**To:** Design
**From:** Engineering manager
**Subject:** Kick-off, steering servo for radio-controlled cars

A large maker of radio-controlled cars wants a standard-size position servo for the steering or throttle of its racing models. It will take 20,000 a year and reopens the price every year. Works cost must start at or below 32 euros with the horn, with a credible way to take 3% out each year.

What the cars need:

- 13 kg-cm (1.27 N m) at stall and 0.12 s per 60 degrees, at 6 V. The receiver supplies 4.8 to 6 V through a three-pin plug (2.54 mm pitch, plus in the middle) rated 3 A.
- 0.4 N m held without a time limit.
- At least 75 degrees of driven travel each way. Full torque against the end of travel must do no harm.
- No more than 1 degree of lost motion at the horn.
- A horn whose link can be moved between holes, from under 9 mm to over 16 mm from the shaft, with full torque usable at each.
- The output must also take the drivers' own horns: 23-tooth spline, 5.9 mm across, with an M3 screw.

What it fits into:

- A chassis opening of 41 x 20.5 mm.
- Four M3 screws on a 48 x 10 mm pattern, through rubber grommets that need 5 mm holes open to the ends.
- No more than 50 mm high, horn and screws included, and no more than 75 g.
- Wet and dusty tracks: splashes must stay out.

We are a small gear-cutting and plastics-moulding shop. Our finest gear cutter is module 0.25 and our smallest reamer is 2 mm. We can't grind bores that small. Motors, bearings and fasteners we buy. Drivers will open the servo to change gears, so that has to be possible without a soldering iron.

---

**Four reductions in a 20 mm width**

0.12 s per 60 degrees is 500 degrees/s, or 83 rpm. The opening lets through a body about 20 mm wide, so the motor can be 17 mm across. A bought one of 17 x 15 mm gives 14,400 rpm and 11.5 mN m at stall from 6 V and 3 A, which is all that the plug may carry. The ratio must then be about 173:1.

I choose a brushless motor. Its winding sits in the can, against the case. In an ordinary brushed motor the winding turns, and its heat has to cross an air gap first. That matters for the holding torque.

Three equal reductions would need 5.6:1 each. With a ten-tooth pinion of module 0.5, the last wheel would be 28 mm across, so I need four. Set out in a row, their centre distances add up to 35.7 mm before any wheel or motor overhangs the ends, and the case is only 39 mm long. So I fold the train. Gears 1 and 3 turn freely on one centre pin, and gear 2 sits back above the motor. Motor and output are then 18.9 mm apart.

The meshes are 10:46 and 12:44 at module 0.3, 10:32 at 0.4 and 10:32 at 0.5, together 172.7:1. The first three share a centre distance of 8.4 mm. Our finest cutter is module 0.25, but that would leave pinion 1 only 0.27 mm of steel round its bore, so the first two are 0.3. At an estimated 65% efficiency in grease the horn gets 11.5 mN m x 172.7 x 0.65 = 1.29 N m.

Gear 2 needs a pin exactly where the motor's shaft comes up. A hood on the gear deck covers the motor pinion and carries this pin on its roof, and wheel 2 is a cup that drops over the hood.

Pinions 1 to 3 and wheels 2 and 3 are case-hardened 16MnCr5; the motor's pinion is brass. At stall the last pinion presses on the output wheel with 159 N at the pitch circle, a contact stress of about 1,550 MPa. Wheel 1 carries only about 8 N on its teeth, so it can be 7075 aluminium, which spares the motor some inertia. All are turned and hobbed. The steel pinions' teeth run on, cut shorter, through their wheels as a pressed spline, so no key or weld is needed. The motor pinion's flatted 1.53 mm bore is under our smallest reamer, so it must be broached or bought in.

**What the output bears**

At stall the outer hole, 17.8 mm out, pulls with 1,270 / 17.8 = 71 N. Two 6 x 10 x 2.5 ball bearings stand 8.5 mm apart, and the horn's top is 9.35 mm above the middle of the upper one. With the tooth load added, the upper bearing sees up to 149 + 47 = 196 N and the lower, with the link on the horn's other arm, up to 78 + 122 = 200 N. Each is rated 218 N static.

The lower bearing sits inside a skirt of the output gear, round a hollow post of the deck. The feedback potentiometer hangs below the deck, and its shaft rises through that post into the gear. Counting motor turns instead would save the potentiometer, but after switching on it couldn't tell which of the 86 turns of its travel it was in. The potentiometer's shaft is slit, 2.0 mm over its flats in a 1.9 mm socket, so it springs tight.

The output gear has teeth, spline, socket and a stop lug. Cut from bar, each would be another operation to pay for, and the price must fall every year, so I have it metal injection moulded in 420 stainless, then tapped, hardened and ground on the journal. The lug meets blocks in the top case at 96 degrees, before the potentiometer's own end at 110. The contact is 5.5 mm² at a mean radius of 6.5 mm: 196 N, or 36 MPa on the plastic.

The horn is glass-filled nylon moulded round a brass hub, which holds the spline.

**Heat out, water out**

Holding 0.4 N m takes 3 A x 0.4 / 1.29 = 0.93 A, which is 1.6 W in a 1.9 ohm winding. An all-plastic case would be cheapest but would keep that heat near the motor. An all-aluminium case would have to be milled all over, and weighs more. I take three layers: a 20 mm aluminium middle, and a top case and bottom cover in PA6-GF30. The middle is sawn from an extrusion, so its motor pocket, bay and ribs must run straight through. The rebates, the room over the board, the screw ways and the lead slot are cut afterwards. Heat paste fills the 0.1 mm round the motor.

The gear deck is also PA6-GF30. Flats in the top case grip its rim 0.08 mm tight, which keeps the pins and bearings in line. Brass bushes spread the pins' load in the plastic.

A 29 x 0.7 O-ring is stretched round the deck and another round the cover's spigot. Both lie inside the four screws, so the screws need no seals. A third ring seals the shaft, and a rubber grommet grips each core of the lead.

The board lies at the bottom, soldered straight onto the motor's pins, which saves eight wires. Three thin wires from the potentiometer end in a keyed plug, with a loop that lets the board come out.

**Putting it together**

Bushes go into the deck. Gear 1 slides in sideways under the hood, and the pins are pressed in. Motor and potentiometer are fitted from below and screwed on, and the deck is lowered into the middle case. Then come gear 2, the output gear and gear 3, in that order because wheel 3 overhangs both. The top case goes on, then the board is soldered from below, and the grommet, cover and four 1.7 x 29 screws follow. The horn is last.

For service, the horn comes off, the screws come out and the top case pulls off. Gears 3, 2 and the output then lift out with nothing unsoldered. Gear 1 means pulling the centre pin. The screws form their threads in plastic, so they won't stand endless refitting. How often is to be tested, and metal inserts may be needed.

**Against the brief**

- Torque: 1.28 N m against 1.27, with the current limit below. To be tested with the faster winding that the speed needs, since the margin is then under 1% and rests on the friction and on what the chopping loses.
- Speed: 14,400 / 172.7 = 83.4 rpm, 0.12 s per 60 degrees at steady speed. Missed, since nothing is left for starting up or friction. The motor needs a faster winding, whose larger stall current the controller must chop from the plug's 3 A; how much faster has to be tested.
- Supply: left alone, the motor would take 3 A at stall, and the electronics take about 0.03 A more, 1% too much for a 3 A plug. So the controller must keep the motor's draw to 2.97 A, which leaves 1.29 x 2.97 / 3 = 1.28 N m. Together that is 2.97 + 0.03 = 3.00 A, with nothing spare for the shunt's error, which has to be worked out; the model has no firmware yet. The plug's 2.54 mm pitch and middle plus are met; running at 4.8 V is to be tested.
- Holding 0.4 N m: 0.93 A gives the torque. The middle's 23 cm² of wall would warm by about 45 K at 15 W/m²K, so the temperature is to be tested. Missed as planned: once hot, the controller is to allow only 0.9 A, or 0.39 N m, and to stop at 80 °C, which air of 35 °C would bring. Its limit must rise to 0.93 A and the cooling be worked out.
- Travel: 90 degrees each way against 75. Met.
- Full torque at the end of travel: 36 MPa on the stop. To be tested, with crash loads.
- Lost motion: the teeth give 0.33 degrees (0.03 mm a mesh, 0.21 of it at the last). I estimate 0.42 more in bores, bushes and journals, 0.75 in all. To be tested. The bores can't be ground after hardening, so I leave them 0.02 mm of play.
- Link holes at 7.4, 12.6 and 17.8 mm: radii met. Full torque at each: missed. At stall the upper bearing sees about 260 N at the middle hole and 410 N at the inner one, above its 218 N, and the lower one is over its rating too. Larger bearings are needed, rated for 410 N above and 172 x 9.35 / 8.5 + 122 = 311 N below; the room for them has to be worked out. The model that follows has neither these bearings nor the faster winding yet, and both hold up its release.
- Spline and thread: 23 teeth, 5.9 mm across, M3. Met.
- Opening: the cover is 39.2 x 20.2 mm, the length over the grommet's nose is 40.9, and the fillets under the flanges spread to 41.0 where they meet them. Met in width, 20.2 in 20.5, with the lead's end tipped in first. In length, 41.0 in 41 leaves no tolerance, so the 1 mm fillets must shrink.
- Mounting pattern: 48 x 10 mm, 5 mm holes open to the ends. Met.
- Height: 45.1 mm against 50. Met.
- Mass: 64 g against 75. Met; the plastic ends help.
- Splashes: to be tested.
- Gear change without soldering: to be tested for gears 1 to 3 and the output gear, because the top case grips the deck and pulls on the motor's soldered pins as it comes off. Missed for the motor's pinion, which is bonded on under the hood, until a puller is shown to draw it. A permanent compound would keep it on for good, so it needs a removable one, which the model doesn't name yet, and the shaft's flat takes the torque. The puller can reach it once motor and board have come out below; its grip has to be tested.
- Cost: not costed, neither the 32 euros nor the yearly 3%; both need quotes. The extrusion, the moulded output gear, the stock bearings, the motor soldered straight to the board and a cover that fits either way round all serve it.

One more weak spot: with 2 mm pins, pinions 1 and 2 have only 0.53 and 0.65 mm of steel between bore and tooth root. Their strength at stall has to be worked out before release, and that of the moulded output teeth at 1,550 MPa.

design.py (build123d, millimetres) builds the pieces and their assembly, and ends with product, the parts list, where each made piece names the folder of its shop programs. Its other words: bodies: what moves as one, the first standing still; joins: how the copies of a body hold; joints: a tree, each at 0 in the pose drawn; stops: copies that meet at the end of a range; couples: gears, screws, belts and cables; cables: drawn only; order: each copy with the way it comes from, and how far; show: about six seconds of the product at work; stands: false if it is held, hung or bolted down; mounted: what a wall, door or bench holds; carries: the load of its use; yearly: how many are made in a year; spec: the ratings, loads, sizes and flows of such a product; drives: what moves each axis; tools: tool points with their payload. Part 1 of 2:

FILE: design.py
"""Standard-size brushless servo for model cars: 13 kg-cm and 0.12 s per 60 degrees at 6 V."""

import functools
import math
from collections import namedtuple

from build123d import *


# Case
CASE_L, CASE_W, CASE_R = 39, 20, 1.3
WALL = 1.2
DRAFT = 0.5
LEAD_IN = 0.3
END_X = (CASE_L - CASE_W) / 2  # the centres of the round ends of rebates, spigots and glands, which pass inside the screws
ROOM_W, SEAT_PLAY = CASE_W - 2 * WALL, 0.2  # the rebates in which deck and cover nest
NEST_W, NEST_WALL = ROOM_W - SEAT_PLAY, 0.8
SCREW_X, SCREW_Y, SCREW_WAY_D = 17.5, 8, 2
TAPPING_D, TAPPING_HEAD_D, TAPPING_HEAD_H = 1.7, 3.2, 1.41  # the screws of case and potentiometer
CASE_SCREW_L, PILOT_D = 29, 1.35
SEAL_BORE, SEAL_CORD, SEAL_GLAND, GLAND_W = 29, 0.7, 0.52, 19.2  # stretched 2%, squeezed 26%, the gland 82% full

# Shafts
OUTPUT_X = 9.5
CENTRE_X, MOTOR_X = -1, -9.4
TRAVEL = 90  # each way from neutral, as far as the controller drives
STOP_ANGLE = 96  # the hard stops, which only a horn turned by force meets, short of the potentiometer's 110

# Bottom cover, heights from its underside
COVER_Z, COVER_H, COVER_FLOOR, COVER_BAND, COVER_PROUD = 1, 2.5, 1.1, 0.8, 0.1
NOTCH, NOTCH_H, NOTCH_R = 4, 0.5, 2
SPIGOT_H = 0.8
PAD_X, PAD_L, PAD_W, PAD_T, PAD_R = 5, 18, 11, 2, 2  # foam, squeezed 30%, which holds the board up on its seats

# Middle case, heights from its underside
MIDDLE_Z, MIDDLE_H, MIDDLE_CHAMFER = COVER_Z + COVER_H, 20, 0.15
SEAM_Z = MIDDLE_Z + MIDDLE_H
BAY_W, RING_WALL, PROFILE_R = 16.6, 1.3, 0.4
MOTOR_BORE = 17.2  # the deck centres the motor, and heat paste fills the gap
SEAT_REACH, SEAT_W, SEAT_ANGLE = 7, 1.6, 50  # two ribs and the ends of the motor ring seat the board and the deck
BOARD_POCKET_H = 3.7
SLOT_W, SLOT_H = 6.4, 3.3

# Top case, heights from the seam
SEAM_GAP, FOOT_D = 0.25, 3.3  # the skirt stands clear of the middle case, on a foot round each screw
FLANGE_L, FLANGE_Z, FLANGE_TOP, FLANGE_R, COVE_R, TOP_COVE_R = 52.8, 5.1, 7.5, 1, 1, 0.5
MOUNT_X, MOUNT_Y, MOUNT_D, MOUNT_GAP = 24, 5, 5, 3.2
STEP_L, STEP_W, STEP_TOP = 38.6, 19.4, 8.8
HUMP_W, HUMP_DRAFT = 18.2, 2
SHELF_X, SHELF_TOP, SLOPE_X, ROOF_X, ROOF_TOP = -18.5, 10.1, -15, -12.3, 13.6
BARREL_D, BARREL_BLEND = 19.8, 3
BOSS_TIERS = ((13.2, 14.6), (11.8, 15.1))  # diameter and top
BOSS_TOP = BOSS_TIERS[-1][1]
RIB_W, RIB_TIP, RIB_ROOT = 1, 8.3, 9.7
GROOVE_R, GROOVE_PITCH, GROOVE_W, GROOVE_DEPTH, GROOVES, STRIP_W, GROOVE_MARGIN = 8.1, 2.5, 1.3, 0.3, 3, 3.8, 0.6
LABEL_X, LABEL_L, LABEL_W, LABEL_T, LABEL_R, LABEL_RECESS = -7.6, 8.2, 16.6, 0.1, 0.5, 0.15
EDGE_R = 0.2
CEILING, GEAR_ROOM_D = 12.3, 17.1
RIM_PRESS = 0.08  # on the diameter: flats in the skirt grip the deck's rim, so that bearings and pins stay in line
CLAMP_X, CLAMP_W, CLAMP_REACH, CLAMP_NIP = 4.6, 0.8, 7.7, 0.05  # four crush ribs, which hold the deck down in its rebate
PILOT_TOP = 7.8
STOP_L, STOP_Y, STOP_Z, STOP_CORE_D, STOP_CORE_Y = 3.2, 5.1, 8.4, 1.1, 6.8
FLUTES, FLUTE_W, FLUTE_DEPTH = 12, 1.2, 0.15
SHAFT_WAY_D = 6.3
SHAFT_SEAL_CORD, SHAFT_GLAND_D, SHAFT_GLAND_H = 0.8, 7.3, 1

# Gear deck, heights from the seam
DECK_T, RIM_H, RIM_T = 2.2, 3, 1.3
RIM_OPENING = 16.8  # the long sides are low where gear 1 slides in
HOOD_D, HOOD_ROOF, HOOD_TOP, HOOD_WINDOW = 7, 1.95, 4.7, 1
MOTOR_SEAT_TAPER = 0.04  # a side: the seat is open toward gear 1, so it closes on the motor's pilot without play
POST_D, POST_SHOULDER_D, POST_BORE, POST_FLAT = 7.4, 6.9, 3.2, 3.15  # the flat clears wheel 1
POT_BOSS_D, POT_BOSS_H = 3.6, 2.1

# Pins, bushes and bearings
PIN_D, BUSH_BORE, TOP_BUSH_BORE = 2.01, 2, 2.02  # each pin is pressed into the deck's bush, and the top case's slips over it
GEAR_BORE = 2.03
CENTRE_PIN_L, END_PIN_L, PIN_SEAT, TOP_PIN_SEAT = 13.8, 9, 1.4, 1.65
BUSH_D, BUSH_L, BUSH_FLANGE_D, BUSH_FLANGE, BUSH_BOSS_D = 4, 1.3, 5, 0.3, 6
BUSH_PRESS, UPPER_BEARING_PRESS = 0.04, 0.04  # into plastic; the bushes are knurled as well, and the bearing keeps some of its clearance
LOWER_BEARING_GAP = 0.02  # filled with retaining compound: a press in the hard gear would take the thin ring's clearance
END_PLAY, OUTPUT_PLAY = 0.1, 0.15  # each pin's gears have three times END_PLAY in all
BEARING_BORE, BEARING_D, BEARING_W, RING_T = 6, 10, 2.5, 0.55  # MR106
JOURNAL_D = BEARING_BORE - 0.01  # a slip fit on the ground shaft, and on the post, whose mould is fitted to it
LOWER_BEARING_Z, UPPER_BEARING_Z = 2.4, 10.9  # a stall at the horn's outer hole puts 200 N on each; they bear 218 N

# Gear train, 173:1, involute teeth of 20 degrees
# Teeth, bores, pins and thrust faces run in 0.3 g of synthetic gear grease (PAO, lithium soap, with MoS2, NLGI 2).
# Lost motion at the horn is 0.75 degrees: 0.33 in the teeth, 0.26 in the bores and 0.16 in top bushes and journals.
Gear = namedtuple("Gear", "module teeth shift")
MOTOR_PINION, WHEEL_1 = Gear(0.3, 10, 0.4), Gear(0.3, 46, -0.4)
PINION_1, WHEEL_2 = Gear(0.3, 12, 0.4), Gear(0.3, 44, -0.4)
PINION_2, WHEEL_3 = Gear(0.4, 10, 0.4), Gear(0.4, 32, -0.4)
PINION_3, OUTPUT_WHEEL = Gear(0.5, 10, 0.4), Gear(0.5, 32, -0.4)
PRESSURE_ANGLE, BACKLASH = 20, 0.015
TIP_CUT = 0.1  # modules off the tips of the pinions, which leaves them a land of 0.4 modules
STUB_1_D, STUB_2_D, STUB_3_D = 3.8, 4.2, 5.2  # shortened teeth that spline each pinion to its wheel
TIP_PRESS, FLANK_PRESS, STUB_CHAMFER = 0.01, 0.01, 0.15  # the tips centre the wheel, the flanks hold it
PINION_1_NECK = (4, 0.5)  # diameter and length of its upper end, which clears the output wheel
WHEEL_1_W, WHEEL_2_W, WHEEL_3_W, OUTPUT_W = 1.2, 1.5, 2, 4  # with all end play taken up, wheel 3 clears the output wheel by 0.25
MOTOR_PINION_Z, MOTOR_PINION_L, BOND_GAP = -0.8, 2.5, 0.015  # on a flat of the shaft, with retaining compound
WHEEL_2_Z, OUTPUT_Z, PINION_3_Z, GEARS_TOP = 2.2, 4, 4.15, 10.6
GEAR_1_Z, PINION_2_Z = BUSH_FLANGE + END_PLAY, HOOD_TOP + BUSH_FLANGE + 2 * END_PLAY
PINION_1_L = PINION_3_Z - END_PLAY - GEAR_1_Z
PINION_2_L, PINION_3_L = GEARS_TOP - PINION_2_Z, GEARS_TOP - PINION_3_Z
CUP_D, CUP_BORE, CUP_DEPTH, CUP_FLOOR = 9.6, 7.6, PINION_2_Z - WHEEL_2_Z, 2
TOP_BUSH_Z = GEARS_TOP + END_PLAY + BUSH_FLANGE

# Output shaft, heights from the underside of its wheel
SPLINE_TEETH, SPLINE_D, SPLINE_ROOT_D, SPLINE_L = 23, 5.9, 5.3, 2.8
SPLINE_APEX_D, SPLINE_ANGLE, SPLINE_CHAMFER = 6, 84, 0.5  # where a tooth's flanks would meet, and the angle between them
SKIRT_D, SKIRT_H = 13, OUTPUT_Z - LOWER_BEARING_Z  # it holds the lower bearing below the wheel
SHOULDER_D, SHAFT_L = 7, 14.5
RELIEF_D, RELIEF_H = 9, 0.3
LUG_W, LUG_R, LUG_H = 3, 8, 2.4  # the travel stop
POT_FLATS, POT_SLIT = 2, 0.6
SOCKET_L, SOCKET_W, SOCKET_DEPTH = 3.1, POT_FLATS - 0.1, 3  # the slit shaft springs against it, so that the feedback has no lost motion
HORN_SCREW_D, HORN_SCREW_L, THREAD_DEPTH, TAP_DRILL_D = 3, 6, 6, 2.5

# Horn and its hub, heights from the underside of the hub
HORN_L, HORN_W, HORN_T, HORN_ANGLE = 42, 12, 2.4, -67.5
HORN_HOLE_D, HORN_HOLE_R, HORN_HOLE_PITCH, HORN_HOLES = 1.5, 7.4, 5.2, 3
HUB_D, HUB_H, HUB_RIM_D, HUB_RECESS_D = 10.8, 3.2, 6.9, 5.8
HUB_SOCKET, HUB_FLOOR, HUB_HOLE_D = 2.6, 0.8, 3.2
HUB_NECK_D, HUB_NECK_H, HUB_KNURL_D, HUB_KNURL_H = 7.4, 0.6, 8.4, 1
CHIP_GROOVE_D, CHIP_GROOVE_W, HUB_MOUTH_D = 6.2, 0.5, 6.3
HUB_FLANK_PLAY, HUB_TIP_PLAY = 0.01, 0.08  # on the diameter: a push fit on the flanks, clear at crests and roots
HUB_BORE = SPLINE_ROOT_D + 0.1
HUB_Z = SEAM_Z + OUTPUT_Z + SHAFT_L - HUB_SOCKET

# Motor, heights from its front face
MOTOR_D, MOTOR_L, MOTOR_PILOT_D, MOTOR_PILOT_H, MOTOR_SHAFT_D, MOTOR_FLAT = 17, 15, 5, 1, 1.5, 0.6
MOTOR_SCREW_D, MOTOR_SCREW_L, MOTOR_SCREW_Y, MOTOR_THREAD = 1.6, 4, 5.5, 2.6
MAGNET_D, MAGNET_L, AIR_GAP = 7, 10, 0.2
PHASE_X, PHASE_PITCH, PHASE_PIN_D, PHASE_HOLE_D = -4.9, 4.3, 0.8, 1
HALL_X, HALL_PITCH, HALL_PIN_D, HALL_HOLE_D = 7, 1.27, 0.45, 0.65
TERMINAL_L = 3.3
FILM_L, FILM_W, FILM_T, FILM_R = 9, 13, 0.2, 2
DECK_Z = SEAM_Z - DECK_T

# Potentiometer, heights from its mounting face
POT_L, POT_W, POT_H, POT_BUSH_D, POT_BUSH_H, POT_SHAFT_D = 9.5, 9, 5, 5, 1, 3
POT_EAR_T, POT_EAR_W, POT_SCREW_Y, POT_SCREW_L = 0.8, 3.6, 6.3, 5
TAG_X, TAG_PITCH, TAG_L, LOOP_R = 4, 2.5, 1.5, 2.2

# Board, plugs and lead
BOARD_W, BOARD_T, BOARD_END = 15.4, 1, 16  # its round end is cut off at the grommet
BOARD_TOP = MIDDLE_Z + BOARD_T
JST_X, JST_Y, JST_PITCH, JST_L, JST_W, JST_H, JST_FLOOR, JST_MATED = 9, 3.8, 1, 5, 2.9, 4.25, 1.3, 6.3  # JST SH, top entry
JST_PLUG_L, JST_PLUG_W, JST_KEY, JST_GRIP = 4, 1.9, 0.3, 0.03
LEAD_D, SENSOR_WIRE_D, LEAD_PAD_X, LEAD_PAD_PITCH = 1.3, 0.6, 13.6, 2.2
LEAD_Z = MIDDLE_Z + SLOT_H / 2
GROMMET_FLANGE_W, GROMMET_FLANGE_T, GROMMET_NOSE, GROMMET_SQUEEZE = 8.4, 0.9, 1.8, 0.4
GROMMET_BACK = CASE_L / 2 - BOARD_END - 0.2
LEAD_HOLE_D, LEAD_PITCH = 1.1, 1.5  # the grommet grips and seals each core
PLUG_L, PLUG_W, PLUG_T, PLUG_PITCH = 14, 7.9, 2.6, 2.54  # Z-type receiver plug
LEAD_BEND, LEAD_RUN, LEAD_TURN, LEAD_HEADING, PLUG_X, PLUG_Y = 5.2, 42, 7, 62, 6, 16
LEAD_LAP, LEAD_RISE = 18, 1.6

UP = (Align.CENTER, Align.CENTER, Align.MIN)
DOWN = (Align.CENTER, Align.CENTER, Align.MAX)
SCREW_PLACES = [(sx * SCREW_X, sy * SCREW_Y) for sx in (-1, 1) for sy in (-1, 1)]
PHASE_PLACES = [(PHASE_X, k * PHASE_PITCH) for k in (1, 0, -1)]
HALL_PLACES = [(HALL_X, k * HALL_PITCH) for k in (2, 1, 0, -1, -2)]


def level(z):
    return Plane.XY.offset(z)


def polar(radius, degrees):
    return radius * math.cos(math.radians(degrees)), radius * math.sin(math.radians(degrees))


def edges_at(builder, z):
    """The edges that lie flat at height z."""
    return ShapeList(e for e in builder.edges() if abs(e.bounding_box().min.Z - z) + abs(e.bounding_box().max.Z - z) < 1e-3)


def tip_d(gear):
    return gear.module * (gear.teeth + 2 + 2 * gear.shift - (2 * TIP_CUT if gear.shift > 0 else 0))


def root_d(gear):
    return gear.module * (gear.teeth - 2.5 + 2 * gear.shift)


@functools.cache
def toothed(gear, outside=None, thinning=BACKLASH):
    """The section of a spur gear with a tooth on +X, its tips cut to the diameter outside."""
    alpha = math.radians(PRESSURE_ANGLE)
    pitch, root, tip = gear.module * gear.teeth / 2, root_d(gear) / 2, (outside or tip_d(gear)) / 2
    base = pitch * math.cos(alpha)
    thickness = gear.module * (math.pi / 2 + 2 * gear.shift * math.tan(alpha)) - thinning

    def half_angle(radius):
        roll = math.acos(min(base / radius, 1))
        return math.degrees(thickness / (2 * pitch) + math.tan(alpha) - alpha - math.tan(roll) + roll)

    foot = max(base, root)
    radii = [foot + (tip - foot) * (k / 4) ** 1.5 for k in range(5)]
    step = 360 / gear.teeth
    with BuildLine() as tooth:
        for side in (-1, 1):
            flank = [polar(r, side * half_angle(r)) for r in radii]
            Spline(flank)
            if root < base:
                Line(polar(root, side * half_angle(foot)), flank[0])
        CenterArc((0, 0), tip, -half_angle(tip), 2 * half_angle(tip))
        CenterArc((0, 0), root, half_angle(foot), step - 2 * half_angle(foot))
    section = Face(Wire([edge.rotate(Axis.Z, k * step) for k in range(gear.teeth) for edge in tooth.edges()]))
    return section if section.normal_at().Z > 0 else -section


def stub_minor_d(pinion):
    """The drilled size of a wheel's hole, clear of the fillets at its pinion's roots."""
    return round(root_d(pinion) + 0.6 * pinion.module, 1)


def stub_hole(pinion, stub_d):
    """The splined hole of a wheel, tight on the flanks of its pinion's shortened teeth."""
    with BuildSketch() as hole:
        add(toothed(pinion, stub_d - TIP_PRESS, BACKLASH + FLANK_PRESS))
        Circle(stub_minor_d(pinion) / 2)
    return hole.face()


def serration(apex_d, major_d, minor_d):
    """The section of the output spline, with a tooth on +X."""
    half, step = math.radians(SPLINE_ANGLE / 2), 180 / SPLINE_TEETH
    valley_d = apex_d * math.sin(half) / math.sin(half + math.radians(step))
    with BuildSketch() as section:
        Polygon(*[polar((valley_d if k % 2 else apex_d) / 2, k * step) for k in range(2 * SPLINE_TEETH)], align=None)
        Circle(major_d / 2, mode=Mode.INTERSECT)
        Circle(minor_d / 2)
    return section.face()


def hub_spline():
    return serration(SPLINE_APEX_D + HUB_FLANK_PLAY, SPLINE_D + HUB_TIP_PLAY, HUB_BORE)


def half_section(*points):
    """A polygon of (radius, height) to revolve about Z."""
    with BuildSketch(Plane.XZ) as section:
        Polygon(*points, align=None)
    return section.sketch


def oval(width, z=0):
    """An outline of that width inside the case, round at both ends."""
    with BuildSketch(level(z)) as outline:
        SlotCenterToCenter(2 * END_X, width)
    return outline.sketch


def bush_seat(depth):
    """The hole for a pin bush, from its mouth at z = 0 upward."""
    r = (BUSH_D - BUSH_PRESS) / 2
    with BuildPart() as seat:
        revolve(half_section((0, 0), (r + EDGE_R, 0), (r, EDGE_R), (r, depth), (0, depth)))
    return seat.part


@functools.cache
def top_case_skin():
    """The outside of the top case: skirt, flanges, stepped gear cover and output boss."""
    with BuildPart() as skirt:
        with BuildSketch(level(FLANGE_Z)):
            RectangleRounded(CASE_L, CASE_W + 0.1, CASE_R)
        extrude(amount=-FLANGE_Z, taper=DRAFT)
        with Locations((0, 0, FLANGE_Z)):
            Box(FLANGE_L + 2, CASE_W + 4, FLANGE_TOP - FLANGE_Z, align=UP)
        fillet([e for e in edges_at(skirt, FLANGE_Z) if abs(e.center().X) < CASE_L / 2 + 0.1 and abs(e.center().Y) < CASE_W / 2 + 1], COVE_R)
    with BuildPart() as body:
        with BuildSketch(level(FLANGE_Z)) as plan:
            RectangleRounded(FLANGE_L, CASE_W, FLANGE_R)
        extrude(plan.sketch, amount=FLANGE_TOP - FLANGE_Z, taper=DRAFT)
        extrude(plan.sketch, amount=SEAM_GAP - FLANGE_Z, taper=DRAFT)
        fillet(edges_at(body, FLANGE_TOP), EDGE_R / 2)
        add(skirt.part, mode=Mode.INTERSECT)
        with Locations(*SCREW_PLACES):
            Cylinder(FOOT_D / 2, SEAM_GAP, align=UP)

    with BuildPart() as hump:
        with BuildSketch(level(FLANGE_TOP)) as hump_plan:
            with Locations(((SHELF_X + OUTPUT_X) / 2, 0)):
                Rectangle(OUTPUT_X - SHELF_X, HUMP_W)
            with Locations((OUTPUT_X, 0)):
                Circle(BARREL_D / 2)
            fillet(hump_plan.vertices().group_by(Axis.X)[1], BARREL_BLEND)
        extrude(amount=ROOF_TOP - FLANGE_TOP, taper=HUMP_DRAFT)
        with BuildSketch(Plane.XZ):
            Polygon((SHELF_X, SHELF_TOP), (SLOPE_X, SHELF_TOP), (ROOF_X, ROOF_TOP), (SHELF_X, ROOF_TOP), align=None)
        extrude(amount=HUMP_W, both=True, mode=Mode.SUBTRACT)
        fillet([e for e in hump.edges() if e.bounding_box().min.Z > SHELF_TOP - 0.1 or e.center().X < SLOPE_X and e.center().Z > FLANGE_TOP + 0.1], EDGE_R)

    with BuildPart() as boss:
        for d, top in BOSS_TIERS:
            with BuildSketch(level(ROOF_TOP)):
                with Locations((OUTPUT_X, 0)):
                    Circle(d / 2)
            extrude(amount=top - ROOF_TOP, taper=HUMP_DRAFT)
            fillet(edges_at(boss, top), EDGE_R)

    # Round-bottomed rings, which end short of the roof's edges and leave a plain strip along its middle
    with BuildPart() as grooves:
        with BuildSketch(Plane.XZ):
            for r in (GROOVE_R + k * GROOVE_PITCH for k in range(GROOVES)):
                with BuildLine():
                    ThreePointArc((r, ROOF_TOP), (r + GROOVE_W / 2, ROOF_TOP - GROOVE_DEPTH), (r + GROOVE_W, ROOF_TOP))
                    Polyline((r + GROOVE_W, ROOF_TOP), (r + GROOVE_W, BOSS_TOP), (r, BOSS_TOP), (r, ROOF_TOP))
                make_face()
        revolve()
        with BuildSketch():
            Rectangle(CASE_L, HUMP_W - 2 * GROOVE_MARGIN, align=(Align.MAX, Align.CENTER))
            Circle(BARREL_D / 2)
            Rectangle(CASE_L, STRIP_W, align=(Align.MAX, Align.CENTER), mode=Mode.SUBTRACT)
        extrude(amount=BOSS_TOP, mode=Mode.INTERSECT)
        split(bisect_by=Plane.YZ.offset(LABEL_X + LABEL_L / 2 + 0.5 - OUTPUT_X))

    with BuildPart() as skin:
        add(body.part)
        with BuildSketch(level(FLANGE_TOP)):
            Rectangle(STEP_L, STEP_W)
        extrude(amount=STEP_TOP - FLANGE_TOP, taper=HUMP_DRAFT)
        fillet([e for e in edges_at(skin, FLANGE_TOP) if abs(abs(e.center().X) - STEP_L / 2) < 1e-3], TOP_COVE_R)
        fillet(edges_at(skin, STEP_TOP), EDGE_R)
        add(hump.part)
        add(boss.part)
        with Locations((OUTPUT_X, 0)):
            add(grooves.part, mode=Mode.SUBTRACT)
        with BuildSketch(level(ROOF_TOP - LABEL_RECESS)):
            with Locations((LABEL_X, 0)):
                RectangleRounded(LABEL_L + 0.2, LABEL_W + 0.2, 0.4)
        extrude(amount=1, mode=Mode.SUBTRACT)

        # A rib on each flange
        for side, root in ((-1, -SHELF_X - 0.2), (1, STEP_L / 2 - 0.4)):
            tip = FLANGE_L / 2 - 0.2
            with BuildSketch(Plane.XZ):
                Polygon(*[(side * x, z) for x, z in ((root, FLANGE_TOP), (tip, FLANGE_TOP), (tip - 0.1, RIB_TIP), (root, RIB_ROOT))][::side], align=None)
            extrude(amount=RIB_W / 2, both=True)

        # Open mounting holes
        with BuildSketch(level(FLANGE_Z - COVE_R)):
            with GridLocations(2 * MOUNT_X, 2 * MOUNT_Y, 2, 2):
                Circle(MOUNT_D / 2)
            with GridLocations(FLANGE_L, 2 * MOUNT_Y, 2, 2):
                Rectangle(MOUNT_D / 2, MOUNT_GAP)
        extrude(amount=STEP_TOP, mode=Mode.SUBTRACT)
    return skin.part


@functools.cache
def top_case_room():
    """All that the top case's core forms: gear room, seats, stops and screw pilots."""
    seat_r, seat_top = (BEARING_D - UPPER_BEARING_PRESS) / 2, UPPER_BEARING_Z + BEARING_W
    gland_top, stop_x, room_h = seat_top + SHAFT_GLAND_H, -LUG_W / 2 - STOP_L / 2, STEP_TOP - WALL - SEAL_GLAND
    with BuildPart() as upper:
        with BuildSketch(level(STEP_TOP - WALL)):
            with Locations(((SHELF_X + WALL + OUTPUT_X) / 2, 0)):
                RectangleRounded(OUTPUT_X - SHELF_X - WALL, HUMP_W - 2 * WALL, 0.6)
        extrude(amount=CEILING - STEP_TOP + WALL, taper=HUMP_DRAFT)
        with BuildSketch(Plane.XZ):
            Polygon((SHELF_X, SHELF_TOP - WALL), (SLOPE_X + WALL / 2, SHELF_TOP - WALL), (ROOF_X + WALL / 2, CEILING), (SHELF_X, CEILING), align=None)
        extrude(amount=HUMP_W, both=True, mode=Mode.SUBTRACT)
        extrude(oval(GEAR_ROOM_D, STEP_TOP - WALL), amount=CEILING - STEP_TOP + WALL, taper=DRAFT, mode=Mode.INTERSECT)
        with BuildSketch(level(STEP_TOP - WALL)):
            with Locations((OUTPUT_X, 0)):
                Circle(GEAR_ROOM_D / 2)
        extrude(amount=CEILING - STEP_TOP + WALL, taper=HUMP_DRAFT)

    with BuildPart() as room:
        # The skirt, with five flats at each end that grip the deck's rim
        extrude(oval(ROOM_W, SEAL_GLAND), amount=room_h, taper=DRAFT)
        grip = NEST_W - RIM_PRESS
        with BuildSketch(level(SEAL_GLAND)) as flats:
            Rectangle(2 * END_X + grip, grip)
            chamfer(flats.vertices(), grip / 2 * (1 - math.tan(math.pi / 8)))
        extrude(amount=room_h, taper=DRAFT, mode=Mode.INTERSECT)
        add(upper.part)

        # Bosses for the bushes and the upper bearing, with a rib through them
        for x, d, z in ((MOTOR_X, BUSH_BOSS_D, TOP_BUSH_Z), (CENTRE_X, BUSH_BOSS_D, TOP_BUSH_Z), (OUTPUT_X, 2 * (seat_r + WALL), UPPER_BEARING_Z)):
            with Locations((x, 0, z)):
                Cone(d / 2, d / 2 + 0.05, CEILING - z, align=UP, mode=Mode.SUBTRACT)
        with Locations(((MOTOR_X + OUTPUT_X) / 2, 0, TOP_BUSH_Z + LEAD_IN)):
            Box(OUTPUT_X - MOTOR_X, RIB_W, CEILING, align=UP, mode=Mode.SUBTRACT)

        # The two cored blocks, grown onto wall and roof, that the output gear's lug meets with its whole flank
        for side in (-1, 1):
            with Locations(Location((OUTPUT_X, 0, STOP_Z), side * (STOP_ANGLE - 90))):
                with Locations((stop_x, side * (STOP_Y + CASE_W / 2) / 2)):
                    Box(STOP_L, CASE_W / 2 - STOP_Y, CEILING - STOP_Z, align=UP, mode=Mode.SUBTRACT)
                with Locations((stop_x, side * STOP_CORE_Y)):
                    Cone(STOP_CORE_D / 2, STOP_CORE_D / 2 - 0.05, CEILING - STOP_Z, align=UP)

        # Seats; the bearing's is fluted, so that its lands yield to the press and its boss doesn't crack
        with Locations((MOTOR_X, 0, TOP_BUSH_Z), (CENTRE_X, 0, TOP_BUSH_Z)):
            add(bush_seat(TOP_PIN_SEAT))
        with BuildPart(mode=Mode.PRIVATE) as bearing_seat:
            revolve(half_section((0, UPPER_BEARING_Z), (seat_r + LEAD_IN, UPPER_BEARING_Z), (seat_r, UPPER_BEARING_Z + LEAD_IN), (seat_r, seat_top),
                                 (seat_r - RING_T, seat_top), (SHAFT_GLAND_D / 2, seat_top + 0.2), (SHAFT_GLAND_D / 2, gland_top),
                                 (SHAFT_WAY_D / 2, gland_top), (SHAFT_WAY_D / 2, BOSS_TOP), (0, BOSS_TOP)))
            with BuildSketch(level(UPPER_BEARING_Z)):
                with PolarLocations(seat_r, FLUTES):
                    Rectangle(2 * FLUTE_DEPTH, FLUTE_W)
            extrude(amount=BEARING_W)
        with Locations((OUTPUT_X, 0)):
            add(bearing_seat.part)

        # Seal gland, crush ribs and screw pilots
        extrude(oval(GLAND_W), amount=SEAL_GLAND)
        with BuildSketch(level(SEAL_GLAND - CLAMP_NIP)):
            with GridLocations(2 * CLAMP_X, CLAMP_REACH + NEST_W / 2, 2, 2):
                Rectangle(CLAMP_W, NEST_W / 2 - CLAMP_REACH)
        extrude(amount=CEILING, taper=-DRAFT, mode=Mode.SUBTRACT)
        with Locations(*SCREW_PLACES):
            Cylinder(PILOT_D / 2, PILOT_TOP, align=UP)
            Cone(PILOT_D / 2 + LEAD_IN, PILOT_D / 2, LEAD_IN, align=UP)
    return room.part


def make_top_case():
    with BuildPart() as case:
        add(top_case_skin())
        add(top_case_room(), mode=Mode.SUBTRACT)
    return case.part


def middle_profile(bore=MOTOR_BORE):
    """The extruded section: motor pocket, and electronics bay with two ribs."""
    with BuildSketch() as bay:
        SlotCenterToCenter(2 * END_X, BAY_W)
        with Locations((MOTOR_X, 0)):
            Circle(MOTOR_D / 2 + RING_WALL, mode=Mode.SUBTRACT)
        fillet(bay.vertices().group_by(Axis.X)[0], 2 * PROFILE_R)
        with Locations((END_X, 0)):
            with PolarLocations(SEAT_REACH, 2, -SEAT_ANGLE, 2 * SEAT_ANGLE, endpoint=True):
                RectangleRounded(2 * SEAT_W, SEAT_W, PROFILE_R, align=(Align.MIN, Align.CENTER), mode=Mode.SUBTRACT)
    with BuildSketch() as profile:
        RectangleRounded(CASE_L, CASE_W, CASE_R)
        add(bay.sketch, mode=Mode.SUBTRACT)
        with Locations((MOTOR_X, 0)):
            Circle(bore / 2, mode=Mode.SUBTRACT)
    return profile.sketch


def make_middle_case():
    with BuildPart() as case:
        extrude(middle_profile(), amount=MIDDLE_H)
        chamfer([e for face in case.faces().filter_by(Plane.XY) for e in face.outer_wire().edges()], MIDDLE_CHAMFER)

        # Rebates for deck and board, and the motor ring cut back over the board's parts
        extrude(oval(ROOM_W, MIDDLE_H - DECK_T), amount=DECK_T, mode=Mode.SUBTRACT)
        extrude(oval(ROOM_W), amount=BOARD_T, mode=Mode.SUBTRACT)
        Box(-2 * MOTOR_X, 2 * SEAT_REACH, BOARD_POCKET_H, align=UP, mode=Mode.SUBTRACT)

        # Slot for the grommet, and the ways of the screws
        with Locations((CASE_L / 2, 0)):
            Box(2 * GROMMET_BACK, SLOT_W, SLOT_H, align=UP, mode=Mode.SUBTRACT)
        with Locations(*[Location((x, y, 0), (180, 0, 0)) for x, y in SCREW_PLACES]):
            CounterSinkHole(SCREW_WAY_D / 2, SCREW_WAY_D / 2 + EDGE_R, MIDDLE_H, 90)
    return case.part


def make_bottom_cover():
    """The same at both ends, so that it fits either way round."""
    gland_z, hollow_w = COVER_H - SEAL_GLAND, NEST_W - 2 * NEST_WALL
    with BuildPart() as cover:
        with BuildSketch(level(COVER_H - COVER_BAND), mode=Mode.PRIVATE) as plan:
            RectangleRounded(CASE_L + 2 * COVER_PROUD, CASE_W + 2 * COVER_PROUD, CASE_R + COVER_PROUD)
        extrude(plan.sketch, amount=COVER_BAND)
        extrude(plan.sketch, amount=COVER_BAND - COVER_H, taper=2 * HUMP_DRAFT)
        fillet(edges_at(cover, 0), EDGE_R)

        # The seal's groove, closed all round by the spigot, which is lowered to the rim where the grommet lies
        extrude(oval(GLAND_W, gland_z), amount=SEAL_GLAND, mode=Mode.SUBTRACT)
        extrude(oval(NEST_W, gland_z), amount=SEAL_GLAND + SPIGOT_H)
        chamfer(edges_at(cover, COVER_H + SPIGOT_H), LEAD_IN)
        extrude(oval(hollow_w, COVER_FLOOR), amount=COVER_H, mode=Mode.SUBTRACT)
        with Locations((0, 0, COVER_H)):
            Box(CASE_L, GROMMET_FLANGE_W + 0.4, SPIGOT_H, align=UP, mode=Mode.SUBTRACT)

        # Notches for the screw heads, which bear on solid corners outside the seal
        with BuildSketch():
            with GridLocations(CASE_L, CASE_W, 2, 2):
                RectangleRounded(2 * NOTCH, 2 * NOTCH, NOTCH_R)
        extrude(amount=NOTCH_H, mode=Mode.SUBTRACT)
        with Locations(*SCREW_PLACES):
            Hole(TAPPING_D / 2 + 0.1, COVER_H)
    return cover.part


def hood_window():
    """The room under the hood, open toward gear 1 and through the deck."""
    with BuildPart() as window:
        with Locations((MOTOR_X, 0, -DECK_T)):
            Cone(HOOD_D / 2 + 0.15, HOOD_D / 2 + 0.05, DECK_T + HOOD_ROOF, align=UP)
        split(bisect_by=Plane((MOTOR_X + HOOD_WINDOW, 0, 0), z_dir=(1, 0, -0.01)))
        with Locations((MOTOR_X, 0, -DECK_T)):
            Cone(MOTOR_PILOT_D / 2, MOTOR_PILOT_D / 2 - MOTOR_SEAT_TAPER, DECK_T + HOOD_ROOF, align=UP)
    return window.part


def post_bore():
    """The way of the potentiometer's bush and shaft through the deck."""
    seat_r, seat_top, top = POT_BUSH_D / 2 + 0.03, POT_BUSH_H + 0.1 - DECK_T, LOWER_BEARING_Z + BEARING_W
    with BuildPart() as bore:
        revolve(half_section((0, -DECK_T), (seat_r + LEAD_IN, -DECK_T), (seat_r, LEAD_IN - DECK_T), (seat_r, seat_top),
                             (POST_BORE / 2 + 0.07, seat_top), (POST_BORE / 2, top), (0, top)))
    return bore.part


def make_gear_deck():
    post_r, post_top = JOURNAL_D / 2, LOWER_BEARING_Z + BEARING_W
    with BuildPart() as post:
        revolve(half_section((0, 0), (POST_D / 2 + 0.05, 0), (POST_D / 2, LOWER_BEARING_Z - LEAD_IN), (POST_SHOULDER_D / 2, LOWER_BEARING_Z), (post_r, LOWER_BEARING_Z),
                             (post_r, post_top - LEAD_IN), (post_r - LEAD_IN, post_top), (0, post_top)))
        split(bisect_by=Plane((-POST_FLAT, 0, LOWER_BEARING_Z), z_dir=(1, 0, -0.01)))
        with BuildSketch():
            Rectangle(WALL, 2 * POT_SCREW_Y)
        extrude(amount=POT_BOSS_H - LEAD_IN, taper=DRAFT)

    with BuildPart() as deck:
        # The plate, round whose edge the seal is stretched, and at each end the rim that the top case grips
        extrude(oval(NEST_W, -DECK_T), amount=DECK_T + SEAL_GLAND)
        extrude(oval(NEST_W, SEAL_GLAND), amount=RIM_H - SEAL_GLAND, taper=DRAFT)
        chamfer(edges_at(deck, -DECK_T), EDGE_R)
        chamfer(edges_at(deck, RIM_H), LEAD_IN)
        extrude(oval(NEST_W - 2 * RIM_T), amount=RIM_H, taper=-DRAFT, mode=Mode.SUBTRACT)
        with Locations((0, 0, SEAL_GLAND)):
            Box(RIM_OPENING, CASE_W, RIM_H, align=UP, mode=Mode.SUBTRACT)

        # Hood over the motor pinion, which carries the end pin
        with Locations((MOTOR_X, 0)):
            Cone(HOOD_D / 2, HOOD_D / 2 - 0.05, HOOD_TOP, align=UP)
        add(hood_window(), mode=Mode.SUBTRACT)
        with Locations(*[(MOTOR_X, side * MOTOR_SCREW_Y) for side in (-1, 1)]):
            Hole(MOTOR_SCREW_D / 2 + 0.1, DECK_T)

        # Seats of the two bushes
        with Locations((CENTRE_X, 0, 0), (MOTOR_X, 0, HOOD_TOP)):
            add(bush_seat(PIN_SEAT), rotation=(180, 0, 0), mode=Mode.SUBTRACT)

        # Post for the lower bearing, ribbed to the potentiometer's bosses
        with Locations((OUTPUT_X, 0)):
            add(post.part)
            add(post_bore(), mode=Mode.SUBTRACT)
        with Locations(*[(OUTPUT_X, side * POT_SCREW_Y) for side in (-1, 1)]):
            Cone(POT_BOSS_D / 2, POT_BOSS_D / 2 - 0.05, POT_BOSS_H, align=UP)
            Hole(PILOT_D / 2, POT_BOSS_H + DECK_T)
    return deck.part


def stub_pinion(gear, length, stub_d, stub_l, neck=None):
    """A pinion whose teeth run on, shortened, through its wheel; the stub is at z = 0."""
    # The bore is reamed before case-hardening, which moves it by 0.002, and is too small to be ground after it
    stub_r, outside = stub_d / 2, tip_d(gear)
    with BuildPart() as pinion:
        extrude(toothed(gear), amount=length)
        revolve(half_section((stub_r - STUB_CHAMFER, 0), (outside, 0), (outside, stub_l), (stub_r, stub_l), (stub_r, STUB_CHAMFER)), mode=Mode.SUBTRACT)
        if neck:
            neck_r, neck_z = neck[0] / 2, length - neck[1]
            revolve(half_section((neck_r, neck_z), (outside, neck_z), (outside, length), (neck_r, length)), mode=Mode.SUBTRACT)
        Hole(GEAR_BORE / 2, length)
    return pinion.part


def make_pinion_1():
    return stub_pinion(PINION_1, PINION_1_L, STUB_1_D, WHEEL_1_W, PINION_1_NECK)


def make_pinion_2():
    return stub_pinion(PINION_2, PINION_2_L, STUB_2_D, CUP_FLOOR)


def make_pinion_3():
    return stub_pinion(PINION_3, PINION_3_L, STUB_3_D, WHEEL_3_W)


def flatted_shaft(gap=0):
    """The section of the motor's shaft end, larger by gap all round."""
    with BuildSketch() as section:
        Circle(MOTOR_SHAFT_D / 2 + gap)
        split(bisect_by=Plane.YZ.offset(MOTOR_FLAT + gap), keep=Keep.BOTTOM)
    return section.face()


def make_motor_pinion():
    with BuildPart() as pinion:
        extrude(toothed(MOTOR_PINION), amount=MOTOR_PINION_L)
        extrude(flatted_shaft(BOND_GAP), amount=MOTOR_PINION_L, mode=Mode.SUBTRACT)
    return pinion.part


def make_wheel_1():
    with BuildPart() as wheel:
        extrude(toothed(WHEEL_1), amount=WHEEL_1_W)
        extrude(stub_hole(PINION_1, STUB_1_D), amount=WHEEL_1_W, mode=Mode.SUBTRACT)
    return wheel.part


def make_wheel_2():
    with BuildPart() as wheel:
        extrude(toothed(WHEEL_2), amount=WHEEL_2_W)
        Cylinder(CUP_D / 2, CUP_DEPTH + CUP_FLOOR, align=UP)
        chamfer(edges_at(wheel, CUP_DEPTH + CUP_FLOOR), LEAD_IN)
        Cylinder(CUP_BORE / 2, CUP_DEPTH, align=UP, mode=Mode.SUBTRACT)
        extrude(stub_hole(PINION_2, STUB_2_D), amount=CUP_DEPTH + CUP_FLOOR, mode=Mode.SUBTRACT)
    return wheel.part


def make_wheel_3():
    with BuildPart() as wheel:
        extrude(toothed(WHEEL_3), amount=WHEEL_3_W)
        extrude(stub_hole(PINION_3, STUB_3_D), amount=WHEEL_3_W, mode=Mode.SUBTRACT)
    return wheel.part


def make_output_gear():
    journal_r, journal_z, spline_z = JOURNAL_D / 2, UPPER_BEARING_Z - OUTPUT_PLAY - OUTPUT_Z, SHAFT_L - SPLINE_L
    seat_r, seat_top, end_r = (BEARING_D + LOWER_BEARING_GAP) / 2, BEARING_W - SKIRT_H, SPLINE_D / 2 - SPLINE_CHAMFER
    socket_z = seat_top + RELIEF_H
    with BuildPart() as gear:
        extrude(toothed(OUTPUT_WHEEL), amount=OUTPUT_W)
        Cylinder(SKIRT_D / 2, SKIRT_H, align=DOWN)
        Cylinder(SHOULDER_D / 2, journal_z, align=UP)
        Cylinder(journal_r, spline_z, align=UP)
        extrude(serration(SPLINE_APEX_D, SPLINE_D, SPLINE_ROOT_D), amount=SHAFT_L)
        revolve(half_section((end_r, SHAFT_L), (end_r + 1, SHAFT_L - 1), (end_r + 1, SHAFT_L)), mode=Mode.SUBTRACT)

        # The lug that ends the travel
        with BuildSketch(level(OUTPUT_W)):
            Rectangle(LUG_R, LUG_W, align=(Align.MIN, Align.CENTER))
            Circle(LUG_R, mode=Mode.INTERSECT)
        extrude(amount=LUG_H)

        # Seat of the lower bearing, and the socket that turns the potentiometer
        revolve(half_section((0, -SKIRT_H), (seat_r + EDGE_R, -SKIRT_H), (seat_r, EDGE_R - SKIRT_H), (seat_r, seat_top),
                             (RELIEF_D / 2, seat_top), (RELIEF_D / 2, socket_z), (0, socket_z)), mode=Mode.SUBTRACT)
        with Locations((0, 0, socket_z)):
            Box(SOCKET_L, SOCKET_W, SOCKET_DEPTH, align=UP, mode=Mode.SUBTRACT)
        chamfer(edges_at(gear, socket_z).filter_by(GeomType.LINE), LEAD_IN)

        # The horn screw's hole is blind, so that no water passes the seal by
        with Locations((0, 0, SHAFT_L)):
            Hole(TAP_DRILL_D / 2, THREAD_DEPTH + 1)
            Hole(HORN_SCREW_D / 2, THREAD_DEPTH)
    return gear.part


def bush(bore):
    """The flange's underside is at z = 0, the knurled body below it."""
    with BuildPart() as sleeve:
        Cylinder(BUSH_FLANGE_D / 2, BUSH_FLANGE, align=UP)
        Cylinder(BUSH_D / 2, BUSH_L, align=DOWN)
        chamfer(edges_at(sleeve, -BUSH_L), EDGE_R)
        with Locations((0, 0, BUSH_FLANGE)):
            CounterSinkHole(bore / 2, bore / 2 + EDGE_R, BUSH_FLANGE + BUSH_L, 90)
    return sleeve.part


def make_pin_bush():
    return bush(BUSH_BORE)


def make_top_bush():
    return bush(TOP_BUSH_BORE)


def hub_outline():
    """The turned outside of the horn's hub: collar, neck, knurled band and rim."""
    knurl_z, top = HUB_H + HUB_NECK_H, HUB_H + HORN_T
    return [(0, 0), (HUB_D / 2 - EDGE_R, 0), (HUB_D / 2, EDGE_R), (HUB_D / 2, HUB_H), (HUB_NECK_D / 2, HUB_H), (HUB_NECK_D / 2, knurl_z),
            (HUB_KNURL_D / 2, knurl_z), (HUB_KNURL_D / 2, knurl_z + HUB_KNURL_H), (HUB_RIM_D / 2, knurl_z + HUB_KNURL_H), (HUB_RIM_D / 2, top), (0, top)]


def make_horn_hub():
    with BuildPart() as hub:
        revolve(half_section(*hub_outline()))
        extrude(hub_spline(), amount=HUB_SOCKET, mode=Mode.SUBTRACT)
        Cone(HUB_MOUTH_D / 2, HUB_MOUTH_D / 2 - 1, 1, align=UP, mode=Mode.SUBTRACT)
        with Locations((0, 0, HUB_SOCKET)):
            Cylinder(CHIP_GROOVE_D / 2, CHIP_GROOVE_W, align=DOWN, mode=Mode.SUBTRACT)
        with Locations((0, 0, HUB_H + HORN_T)):
            CounterBoreHole(HUB_HOLE_D / 2, HUB_RECESS_D / 2, HUB_H + HORN_T - HUB_SOCKET - HUB_FLOOR, HUB_H + HORN_T)
    return hub.part


@functools.cache
def horn_bar():
    """The horn's arms, on the hub's own origin."""
    with BuildPart() as bar:
        with BuildSketch(level(HUB_H)):
            SlotOverall(HORN_L, HORN_W)
        extrude(amount=HORN_T, taper=2 * DRAFT)
        fillet(edges_at(bar, HUB_H + HORN_T), EDGE_R)
        with Locations(*[(side * (HORN_HOLE_R + k * HORN_HOLE_PITCH), 0, HUB_H) for side in (-1, 1) for k in range(HORN_HOLES)]):
            Hole(HORN_HOLE_D / 2, HORN_T)
    return bar.part


def make_horn():
    with BuildPart() as horn:
        add(horn_bar())
        revolve(half_section(*hub_outline()), mode=Mode.SUBTRACT)
    return horn.part


def lead_way():
    """A hole for each core of the lead, along X."""
    with BuildSketch(Plane.YZ) as way:
        with GridLocations(LEAD_PITCH, 0, 3, 1):
            Circle(LEAD_HOLE_D / 2)
    return way.sketch


def make_grommet():
    """Along X, with the case's end face at x = 0."""
    height = SLOT_H + GROMMET_SQUEEZE
    with BuildPart() as grommet:
        with Locations((GROMMET_FLANGE_T / 2, 0)):
            Box(GROMMET_FLANGE_T, GROMMET_FLANGE_W, height)
        fillet(grommet.edges().filter_by(Axis.X), 0.6)

        # The waist, and the inner flange that lies against the bay's round end
        with BuildSketch():
            with Locations((END_X - CASE_L / 2, 0)):
                Circle(BAY_W / 2)
            with Locations((-GROMMET_BACK / 2, 0)):
                Rectangle(GROMMET_BACK, GROMMET_FLANGE_W, mode=Mode.INTERSECT)
                Rectangle(GROMMET_BACK, SLOT_W + GROMMET_SQUEEZE)
        extrude(amount=height / 2, both=True)
        with BuildSketch(Plane.YZ):
            SlotOverall(SLOT_W, SLOT_H - 0.1)
        extrude(amount=GROMMET_NOSE, taper=3)
        extrude(lead_way(), amount=GROMMET_BACK, both=True, mode=Mode.SUBTRACT)
    return grommet.part


def film(length, width, thickness, radius):
    with BuildPart() as sheet:
        with BuildSketch():
            RectangleRounded(length, width, radius)
        extrude(amount=thickness)
    return sheet.part


def make_label():
    return film(LABEL_L, LABEL_W, LABEL_T, LABEL_R)


def make_insulating_film():
    return film(FILM_L, FILM_W, FILM_T, FILM_R)


def make_board_pad():
    return film(PAD_L, PAD_W, PAD_T, PAD_R)


def make_board():
    with BuildPart() as board:
        extrude(oval(BOARD_W), amount=BOARD_T)
        split(bisect_by=Plane.YZ.offset(BOARD_END), keep=Keep.BOTTOM)
        with Locations((MOTOR_X, 0)):
            with Locations(*PHASE_PLACES):
                Hole(PHASE_HOLE_D / 2, BOARD_T)
            with Locations(*HALL_PLACES):
                Hole(HALL_HOLE_D / 2, BOARD_T)
    return board.part


def make_motor_stator():
    with BuildPart() as stator:
        Cylinder(MOTOR_D / 2, MOTOR_L, align=DOWN)
        chamfer(stator.edges().filter_by(GeomType.CIRCLE), LEAD_IN)
        Cylinder(MOTOR_PILOT_D / 2, MOTOR_PILOT_H, align=UP)
        chamfer(edges_at(stator, MOTOR_PILOT_H), LEAD_IN)
        with Locations((0, 0, -MOTOR_L / 2)):
            Cylinder(MAGNET_D / 2 + AIR_GAP, MAGNET_L + AIR_GAP, mode=Mode.SUBTRACT)
        with Locations((0, 0, MOTOR_PILOT_H)):
            Hole(MOTOR_SHAFT_D / 2 + 0.02, MOTOR_L)
        with Locations((0, -MOTOR_SCREW_Y), (0, MOTOR_SCREW_Y)):
            Hole(MOTOR_SCREW_D / 2, MOTOR_THREAD)
        with Locations((0, 0, -MOTOR_L)):
            with Locations(*PHASE_PLACES):
                Cylinder(PHASE_PIN_D / 2, TERMINAL_L, align=DOWN)
            with Locations(*HALL_PLACES):
                Cylinder(HALL_PIN_D / 2, TERMINAL_L, align=DOWN)
    return stator.part


def make_motor_rotor():
    shoulder = DECK_T + MOTOR_PINION_Z
    with BuildPart() as rotor:
        extrude(flatted_shaft(), amount=shoulder + MOTOR_PINION_L)
        r, end = MOTOR_SHAFT_D / 2, shoulder + MOTOR_PINION_L
        revolve(half_section((r - EDGE_R, end), (r + EDGE_R, end - 2 * EDGE_R), (r + EDGE_R, end)), mode=Mode.SUBTRACT)
        with Locations((0, 0, shoulder)):
            Cylinder(MOTOR_SHAFT_D / 2, shoulder + MOTOR_L - MOTOR_PILOT_H - 0.1, align=DOWN)
        with Locations((0, 0, -MOTOR_L / 2)):
            Cylinder(MAGNET_D / 2, MAGNET_L)
    return rotor.part


def make_potentiometer():
    with BuildPart() as pot:
        with BuildSketch():
            RectangleRounded(POT_L, POT_W, 1)
        extrude(amount=-POT_H)
        with BuildSketch():
            SlotCenterToCenter(2 * POT_SCREW_Y, POT_EAR_W, rotation=90)
        extrude(amount=-POT_EAR_T)
        with Locations((0, -POT_SCREW_Y), (0, POT_SCREW_Y)):
            Hole(TAPPING_D / 2 + 0.1, POT_EAR_T)
        Cylinder(POT_BUSH_D / 2, POT_BUSH_H, align=UP)
        Hole(POT_SHAFT_D / 2 + 0.02, POT_H - 1)
        with Locations((0, 0, -POT_H / 2)):
            Cylinder(POT_SHAFT_D + 0.3, 1.1, mode=Mode.SUBTRACT)
        with Locations((TAG_X, 0, -POT_H)):
            with GridLocations(0, TAG_PITCH, 1, 3):
                Box(0.3, 1, TAG_L, align=DOWN)
    return pot.part


def make_potentiometer_shaft():
    flats_z = DECK_T + LOWER_BEARING_Z + BEARING_W
    with BuildPart() as shaft:
        with Locations((0, 0, 1.1 - POT_H)):
            Cylinder(POT_SHAFT_D / 2, flats_z + SOCKET_DEPTH + POT_H - 1.1, align=UP)
        with Locations((0, 0, -POT_H / 2)):
            Cylinder(POT_SHAFT_D + 0.2, 1)
        with Locations((0, 0, flats_z)):
            with GridLocations(0, POT_FLATS + 1, 1, 2):
                Box(POT_SHAFT_D, 1, SOCKET_DEPTH, align=UP, mode=Mode.SUBTRACT)
        chamfer(edges_at(shaft, flats_z + SOCKET_DEPTH), LEAD_IN)
        with Locations((0, 0, flats_z)):
            Box(POT_SHAFT_D, POT_SLIT, SOCKET_DEPTH, align=UP, mode=Mode.SUBTRACT)
    return shaft.part


def jst_plug_section(grip=0):
    with BuildSketch(level(JST_FLOOR)) as section:
        Rectangle(JST_PLUG_W + grip, JST_PLUG_L + grip)
        with Locations((JST_PLUG_W / 2, 0)):
            Rectangle(2 * JST_KEY, JST_PLUG_L - 2 * JST_PITCH, mode=Mode.SUBTRACT)
    return section.sketch


def make_sensor_socket():
    with BuildPart() as socket:
        Box(JST_W, JST_L, JST_H, align=UP)
        extrude(jst_plug_section(), amount=JST_H, mode=Mode.SUBTRACT)
    return socket.part


def make_sensor_plug():
    with BuildPart() as plug:
        extrude(jst_plug_section(JST_GRIP), amount=JST_MATED - JST_FLOOR)
        with Locations((0, 0, JST_MATED)):
            Box(JST_W, JST_L, 0.8, align=DOWN)
            with GridLocations(0, JST_PITCH, 1, 3):
                Hole(SENSOR_WIRE_D / 2 + 0.05, 1)
    return plug.part


def make_receiver_plug():
    """Along X, with the lead's end at x = 0; two bevels key it."""
    with BuildPart() as plug:
        Box(PLUG_L, PLUG_W, PLUG_T, align=(Align.MIN, Align.CENTER, Align.MIN))
        chamfer(plug.edges().filter_by(Axis.X).group_by(Axis.Z)[-1], 0.6)
        for x, size in ((0, LEAD_D + 0.3), (PLUG_L, 1)):
            with Locations((x, 0, PLUG_T / 2)):
                with GridLocations(0, PLUG_PITCH, 1, 3):
                    Box(PLUG_L / 2, size, size, mode=Mode.SUBTRACT)
    return plug.part

def bearing_ring(outer):
    inner_r = BEARING_BORE / 2 + RING_T
    with BuildPart() as ring:
        if outer:
            r, w = BEARING_D / 2, BEARING_W
            revolve(half_section((r, 0), (r, w), (r - RING_T, w), (r - RING_T, w - 0.3), (inner_r + 0.02, w - 0.3), (inner_r + 0.02, 0.3), (r - RING_T, 0.3), (r - RING_T, 0)))
        else:
            Cylinder(inner_r, BEARING_W, align=UP)
            Hole(BEARING_BORE / 2, BEARING_W)
        seat_r = (BEARING_D if outer else BEARING_BORE) / 2
        chamfer([e for e in ring.edges().filter_by(GeomType.CIRCLE) if abs(e.radius - seat_r) < 1e-3], 0.15)
    return ring.part


def make_bearing_outer():
    return bearing_ring(True)


def make_bearing_inner():
    return bearing_ring(False)


def dowel(length):
    with BuildPart() as pin:
        Cylinder(PIN_D / 2, length, align=UP)
        chamfer(pin.edges().filter_by(GeomType.CIRCLE), 0.2)
    return pin.part


def make_centre_pin():
    return dowel(CENTRE_PIN_L)


def make_end_pin():
    return dowel(END_PIN_L)


def pan_screw(d, length, head_d, head_h, point=None):
    """A pan head screw with a cross recess; point is the length of a tapping screw's tip."""
    tip_r, tip_l = (0.1 * d, point) if point else (0.38 * d, 0.12 * d)
    with BuildPart() as recess:
        with Locations((0, 0, 0.35 * head_h)):
            Cone(0.15 * d, 0.55 * d, 0.65 * head_h, align=UP)
        with BuildSketch():
            Rectangle(head_d, 0.24 * d)
            Rectangle(0.24 * d, head_d)
            Rectangle(0.45 * d, 0.45 * d, rotation=45)
        extrude(amount=head_h, mode=Mode.INTERSECT)
    with BuildPart() as screw:
        with BuildSketch(Plane.XZ):
            with BuildLine():
                Polyline((0.29 * head_d, head_h), (0, head_h), (0, -length), (tip_r, -length), (d / 2, tip_l - length), (d / 2, 0), (head_d / 2, 0), (head_d / 2, 0.45 * head_h))
                RadiusArc((head_d / 2, 0.45 * head_h), (0.29 * head_d, head_h), -0.7 * head_h)
            make_face()
        revolve()
        add(recess.part, mode=Mode.SUBTRACT)
    return screw.part


def tapping_screw(length):
    return pan_screw(TAPPING_D, length, TAPPING_HEAD_D, TAPPING_HEAD_H, point=0.8 * TAPPING_D)


def make_case_screw():
    return tapping_screw(CASE_SCREW_L)


def make_horn_screw():
    return pan_screw(HORN_SCREW_D, HORN_SCREW_L, 5.6, 2.4)


def make_motor_screw():
    return pan_screw(MOTOR_SCREW_D, MOTOR_SCREW_L, 3.2, 1.3)


def make_potentiometer_screw():
    return tapping_screw(POT_SCREW_L)


def o_ring(bore, cord):
    with BuildPart() as ring:
        Torus((bore + cord) / 2, cord / 2)
    return ring.part


def make_shaft_seal():
    return o_ring(BEARING_BORE, SHAFT_SEAL_CORD)


def make_case_seal():
    """An O-ring as it lies stretched round the deck or the cover's spigot."""
    with BuildPart() as seal:
        with BuildSketch(Plane.YZ):
            with Locations(((NEST_W + SEAL_CORD) / 2, 0)):
                Circle(SEAL_CORD / 2)
        sweep(path=oval(NEST_W + SEAL_CORD).wire())
    return seal.part


def meshed(driver, turn, toward, follower):
    """The angle at which follower meshes with driver, which stands at turn and sees it in the direction toward."""
    angle = toward + 180 + (180 + (toward - turn) * driver.teeth) / follower.teeth
    return angle % (360 / follower.teeth)


GEAR_3_TURN = meshed(OUTPUT_WHEEL, 0, 180, PINION_3)
GEAR_2_TURN = meshed(WHEEL_3, GEAR_3_TURN, 180, PINION_2)
GEAR_1_TURN = meshed(WHEEL_2, GEAR_2_TURN, 0, PINION_1)
ROTOR_TURN = meshed(WHEEL_1, GEAR_1_TURN, 180, MOTOR_PINION)

LEAD_START = Vector(CASE_L / 2 + GROMMET_NOSE, 0, LEAD_Z)
LEAD_WAY, LEAD_LEFT = Vector(*polar(1, LEAD_HEADING)), Vector(*polar(1, LEAD_HEADING + 90))
LEAD_BENT = LEAD_START + Vector(0, LEAD_BEND) - LEAD_LEFT * LEAD_BEND
LEAD_FAR = Vector(LEAD_BENT.X, LEAD_BENT.Y, LEAD_D / 2) + LEAD_WAY * LEAD_RUN
PLUG_AT = Vector(PLUG_X, PLUG_Y, 0)


def lead_core(k, colour):
    """Core k (-1, 0, 1) of the lead, from its pad on the board to the plug."""
    aside, x_way = k * LEAD_D, Vector(1, 0, 0)
    radius, up = LEAD_TURN - aside, Vector(0, 0, LEAD_RISE)
    far = LEAD_FAR + LEAD_LEFT * LEAD_TURN
    near = far - LEAD_WAY * LEAD_LAP
    lap = [(near - LEAD_LEFT * radius, LEAD_WAY), (far - LEAD_LEFT * radius, LEAD_WAY), (far + LEAD_WAY * radius, LEAD_LEFT),
           (far + LEAD_LEFT * radius, -LEAD_WAY), (near + LEAD_LEFT * radius, -LEAD_WAY)]
    points = [(Vector(LEAD_PAD_X - 1, k * LEAD_PAD_PITCH, LEAD_Z), x_way),
              (Vector(CASE_L / 2 - GROMMET_BACK, k * LEAD_PITCH, LEAD_Z), x_way),
              (LEAD_START + Vector(0, k * LEAD_PITCH), x_way),
              (LEAD_BENT + LEAD_LEFT * aside, LEAD_WAY),
              *lap,
              (near - LEAD_WAY * radius + up, -LEAD_LEFT),
              *[(at + up, way) for at, way in lap],
              (PLUG_AT + Vector(0, -k * PLUG_PITCH, PLUG_T / 2), -x_way)]
    return {"d": LEAD_D, "finish": f"{colour} plastic", "through": [["case", list(at), list(way)] for at, way in points]}


def sensor_wire(k, colour):
    """Wire k (-1, 0, 1) from the potentiometer's solder tag to its plug, with a loop that lets the board come out."""
    tag_z, aside = DECK_Z - POT_H - TAG_L, k * JST_PITCH
    low, back = tag_z - 1.6 * LOOP_R, JST_X - 2.6 * LOOP_R
    points = [([OUTPUT_X + TAG_X, k * TAG_PITCH, tag_z], [0, 0, -1]),
              ([JST_X, k * TAG_PITCH / 2 - 1, low], [-1, 0, 0]),
              ([back + LOOP_R, aside - 0.5, low], [-1, 0.3, 0]),
              ([back, aside + JST_Y / 3, low + LOOP_R], [0, 0.5, 1]),
              ([JST_X - 1.3 * LOOP_R, aside + JST_Y - 0.7, low + 2 * LOOP_R], [1, 0.4, 0]),
              ([JST_X, aside + JST_Y, low + 0.7 * LOOP_R], [0, 0, -1]),
              ([JST_X, aside + JST_Y, BOARD_TOP + JST_MATED], [0, 0, -1])]
    return {"d": SENSOR_WIRE_D, "finish": f"{colour} plastic", "through": [["case", at, way] for at, way in points]}


if __name__ == "__main__":
    pin_bush, top_bush, case_seal, case_screw = make_pin_bush(), make_top_bush(), make_case_seal(), make_case_screw()
    motor_screw, pot_screw = make_motor_screw(), make_potentiometer_screw()
    inner_ring, outer_ring = make_bearing_inner(), make_bearing_outer()
    FLIP = (180, 0, 0)
    assembly = Compound(children=[
        Location((0, 0, MIDDLE_Z)) * make_middle_case(),  # Middle case-1
        Location((0, 0, SEAM_Z)) * make_top_case(),  # Top case-1
        Location((0, 0, COVER_Z)) * make_bottom_cover(),  # Bottom cover-1
        Location((0, 0, SEAM_Z)) * make_gear_deck(),  # Gear deck-1
        Location((LABEL_X, 0, SEAM_Z + ROOF_TOP - LABEL_RECESS)) * make_label(),  # Label-1
        Location((0, 0, SEAM_Z + SEAL_GLAND / 2)) * case_seal,  # Case seal-1
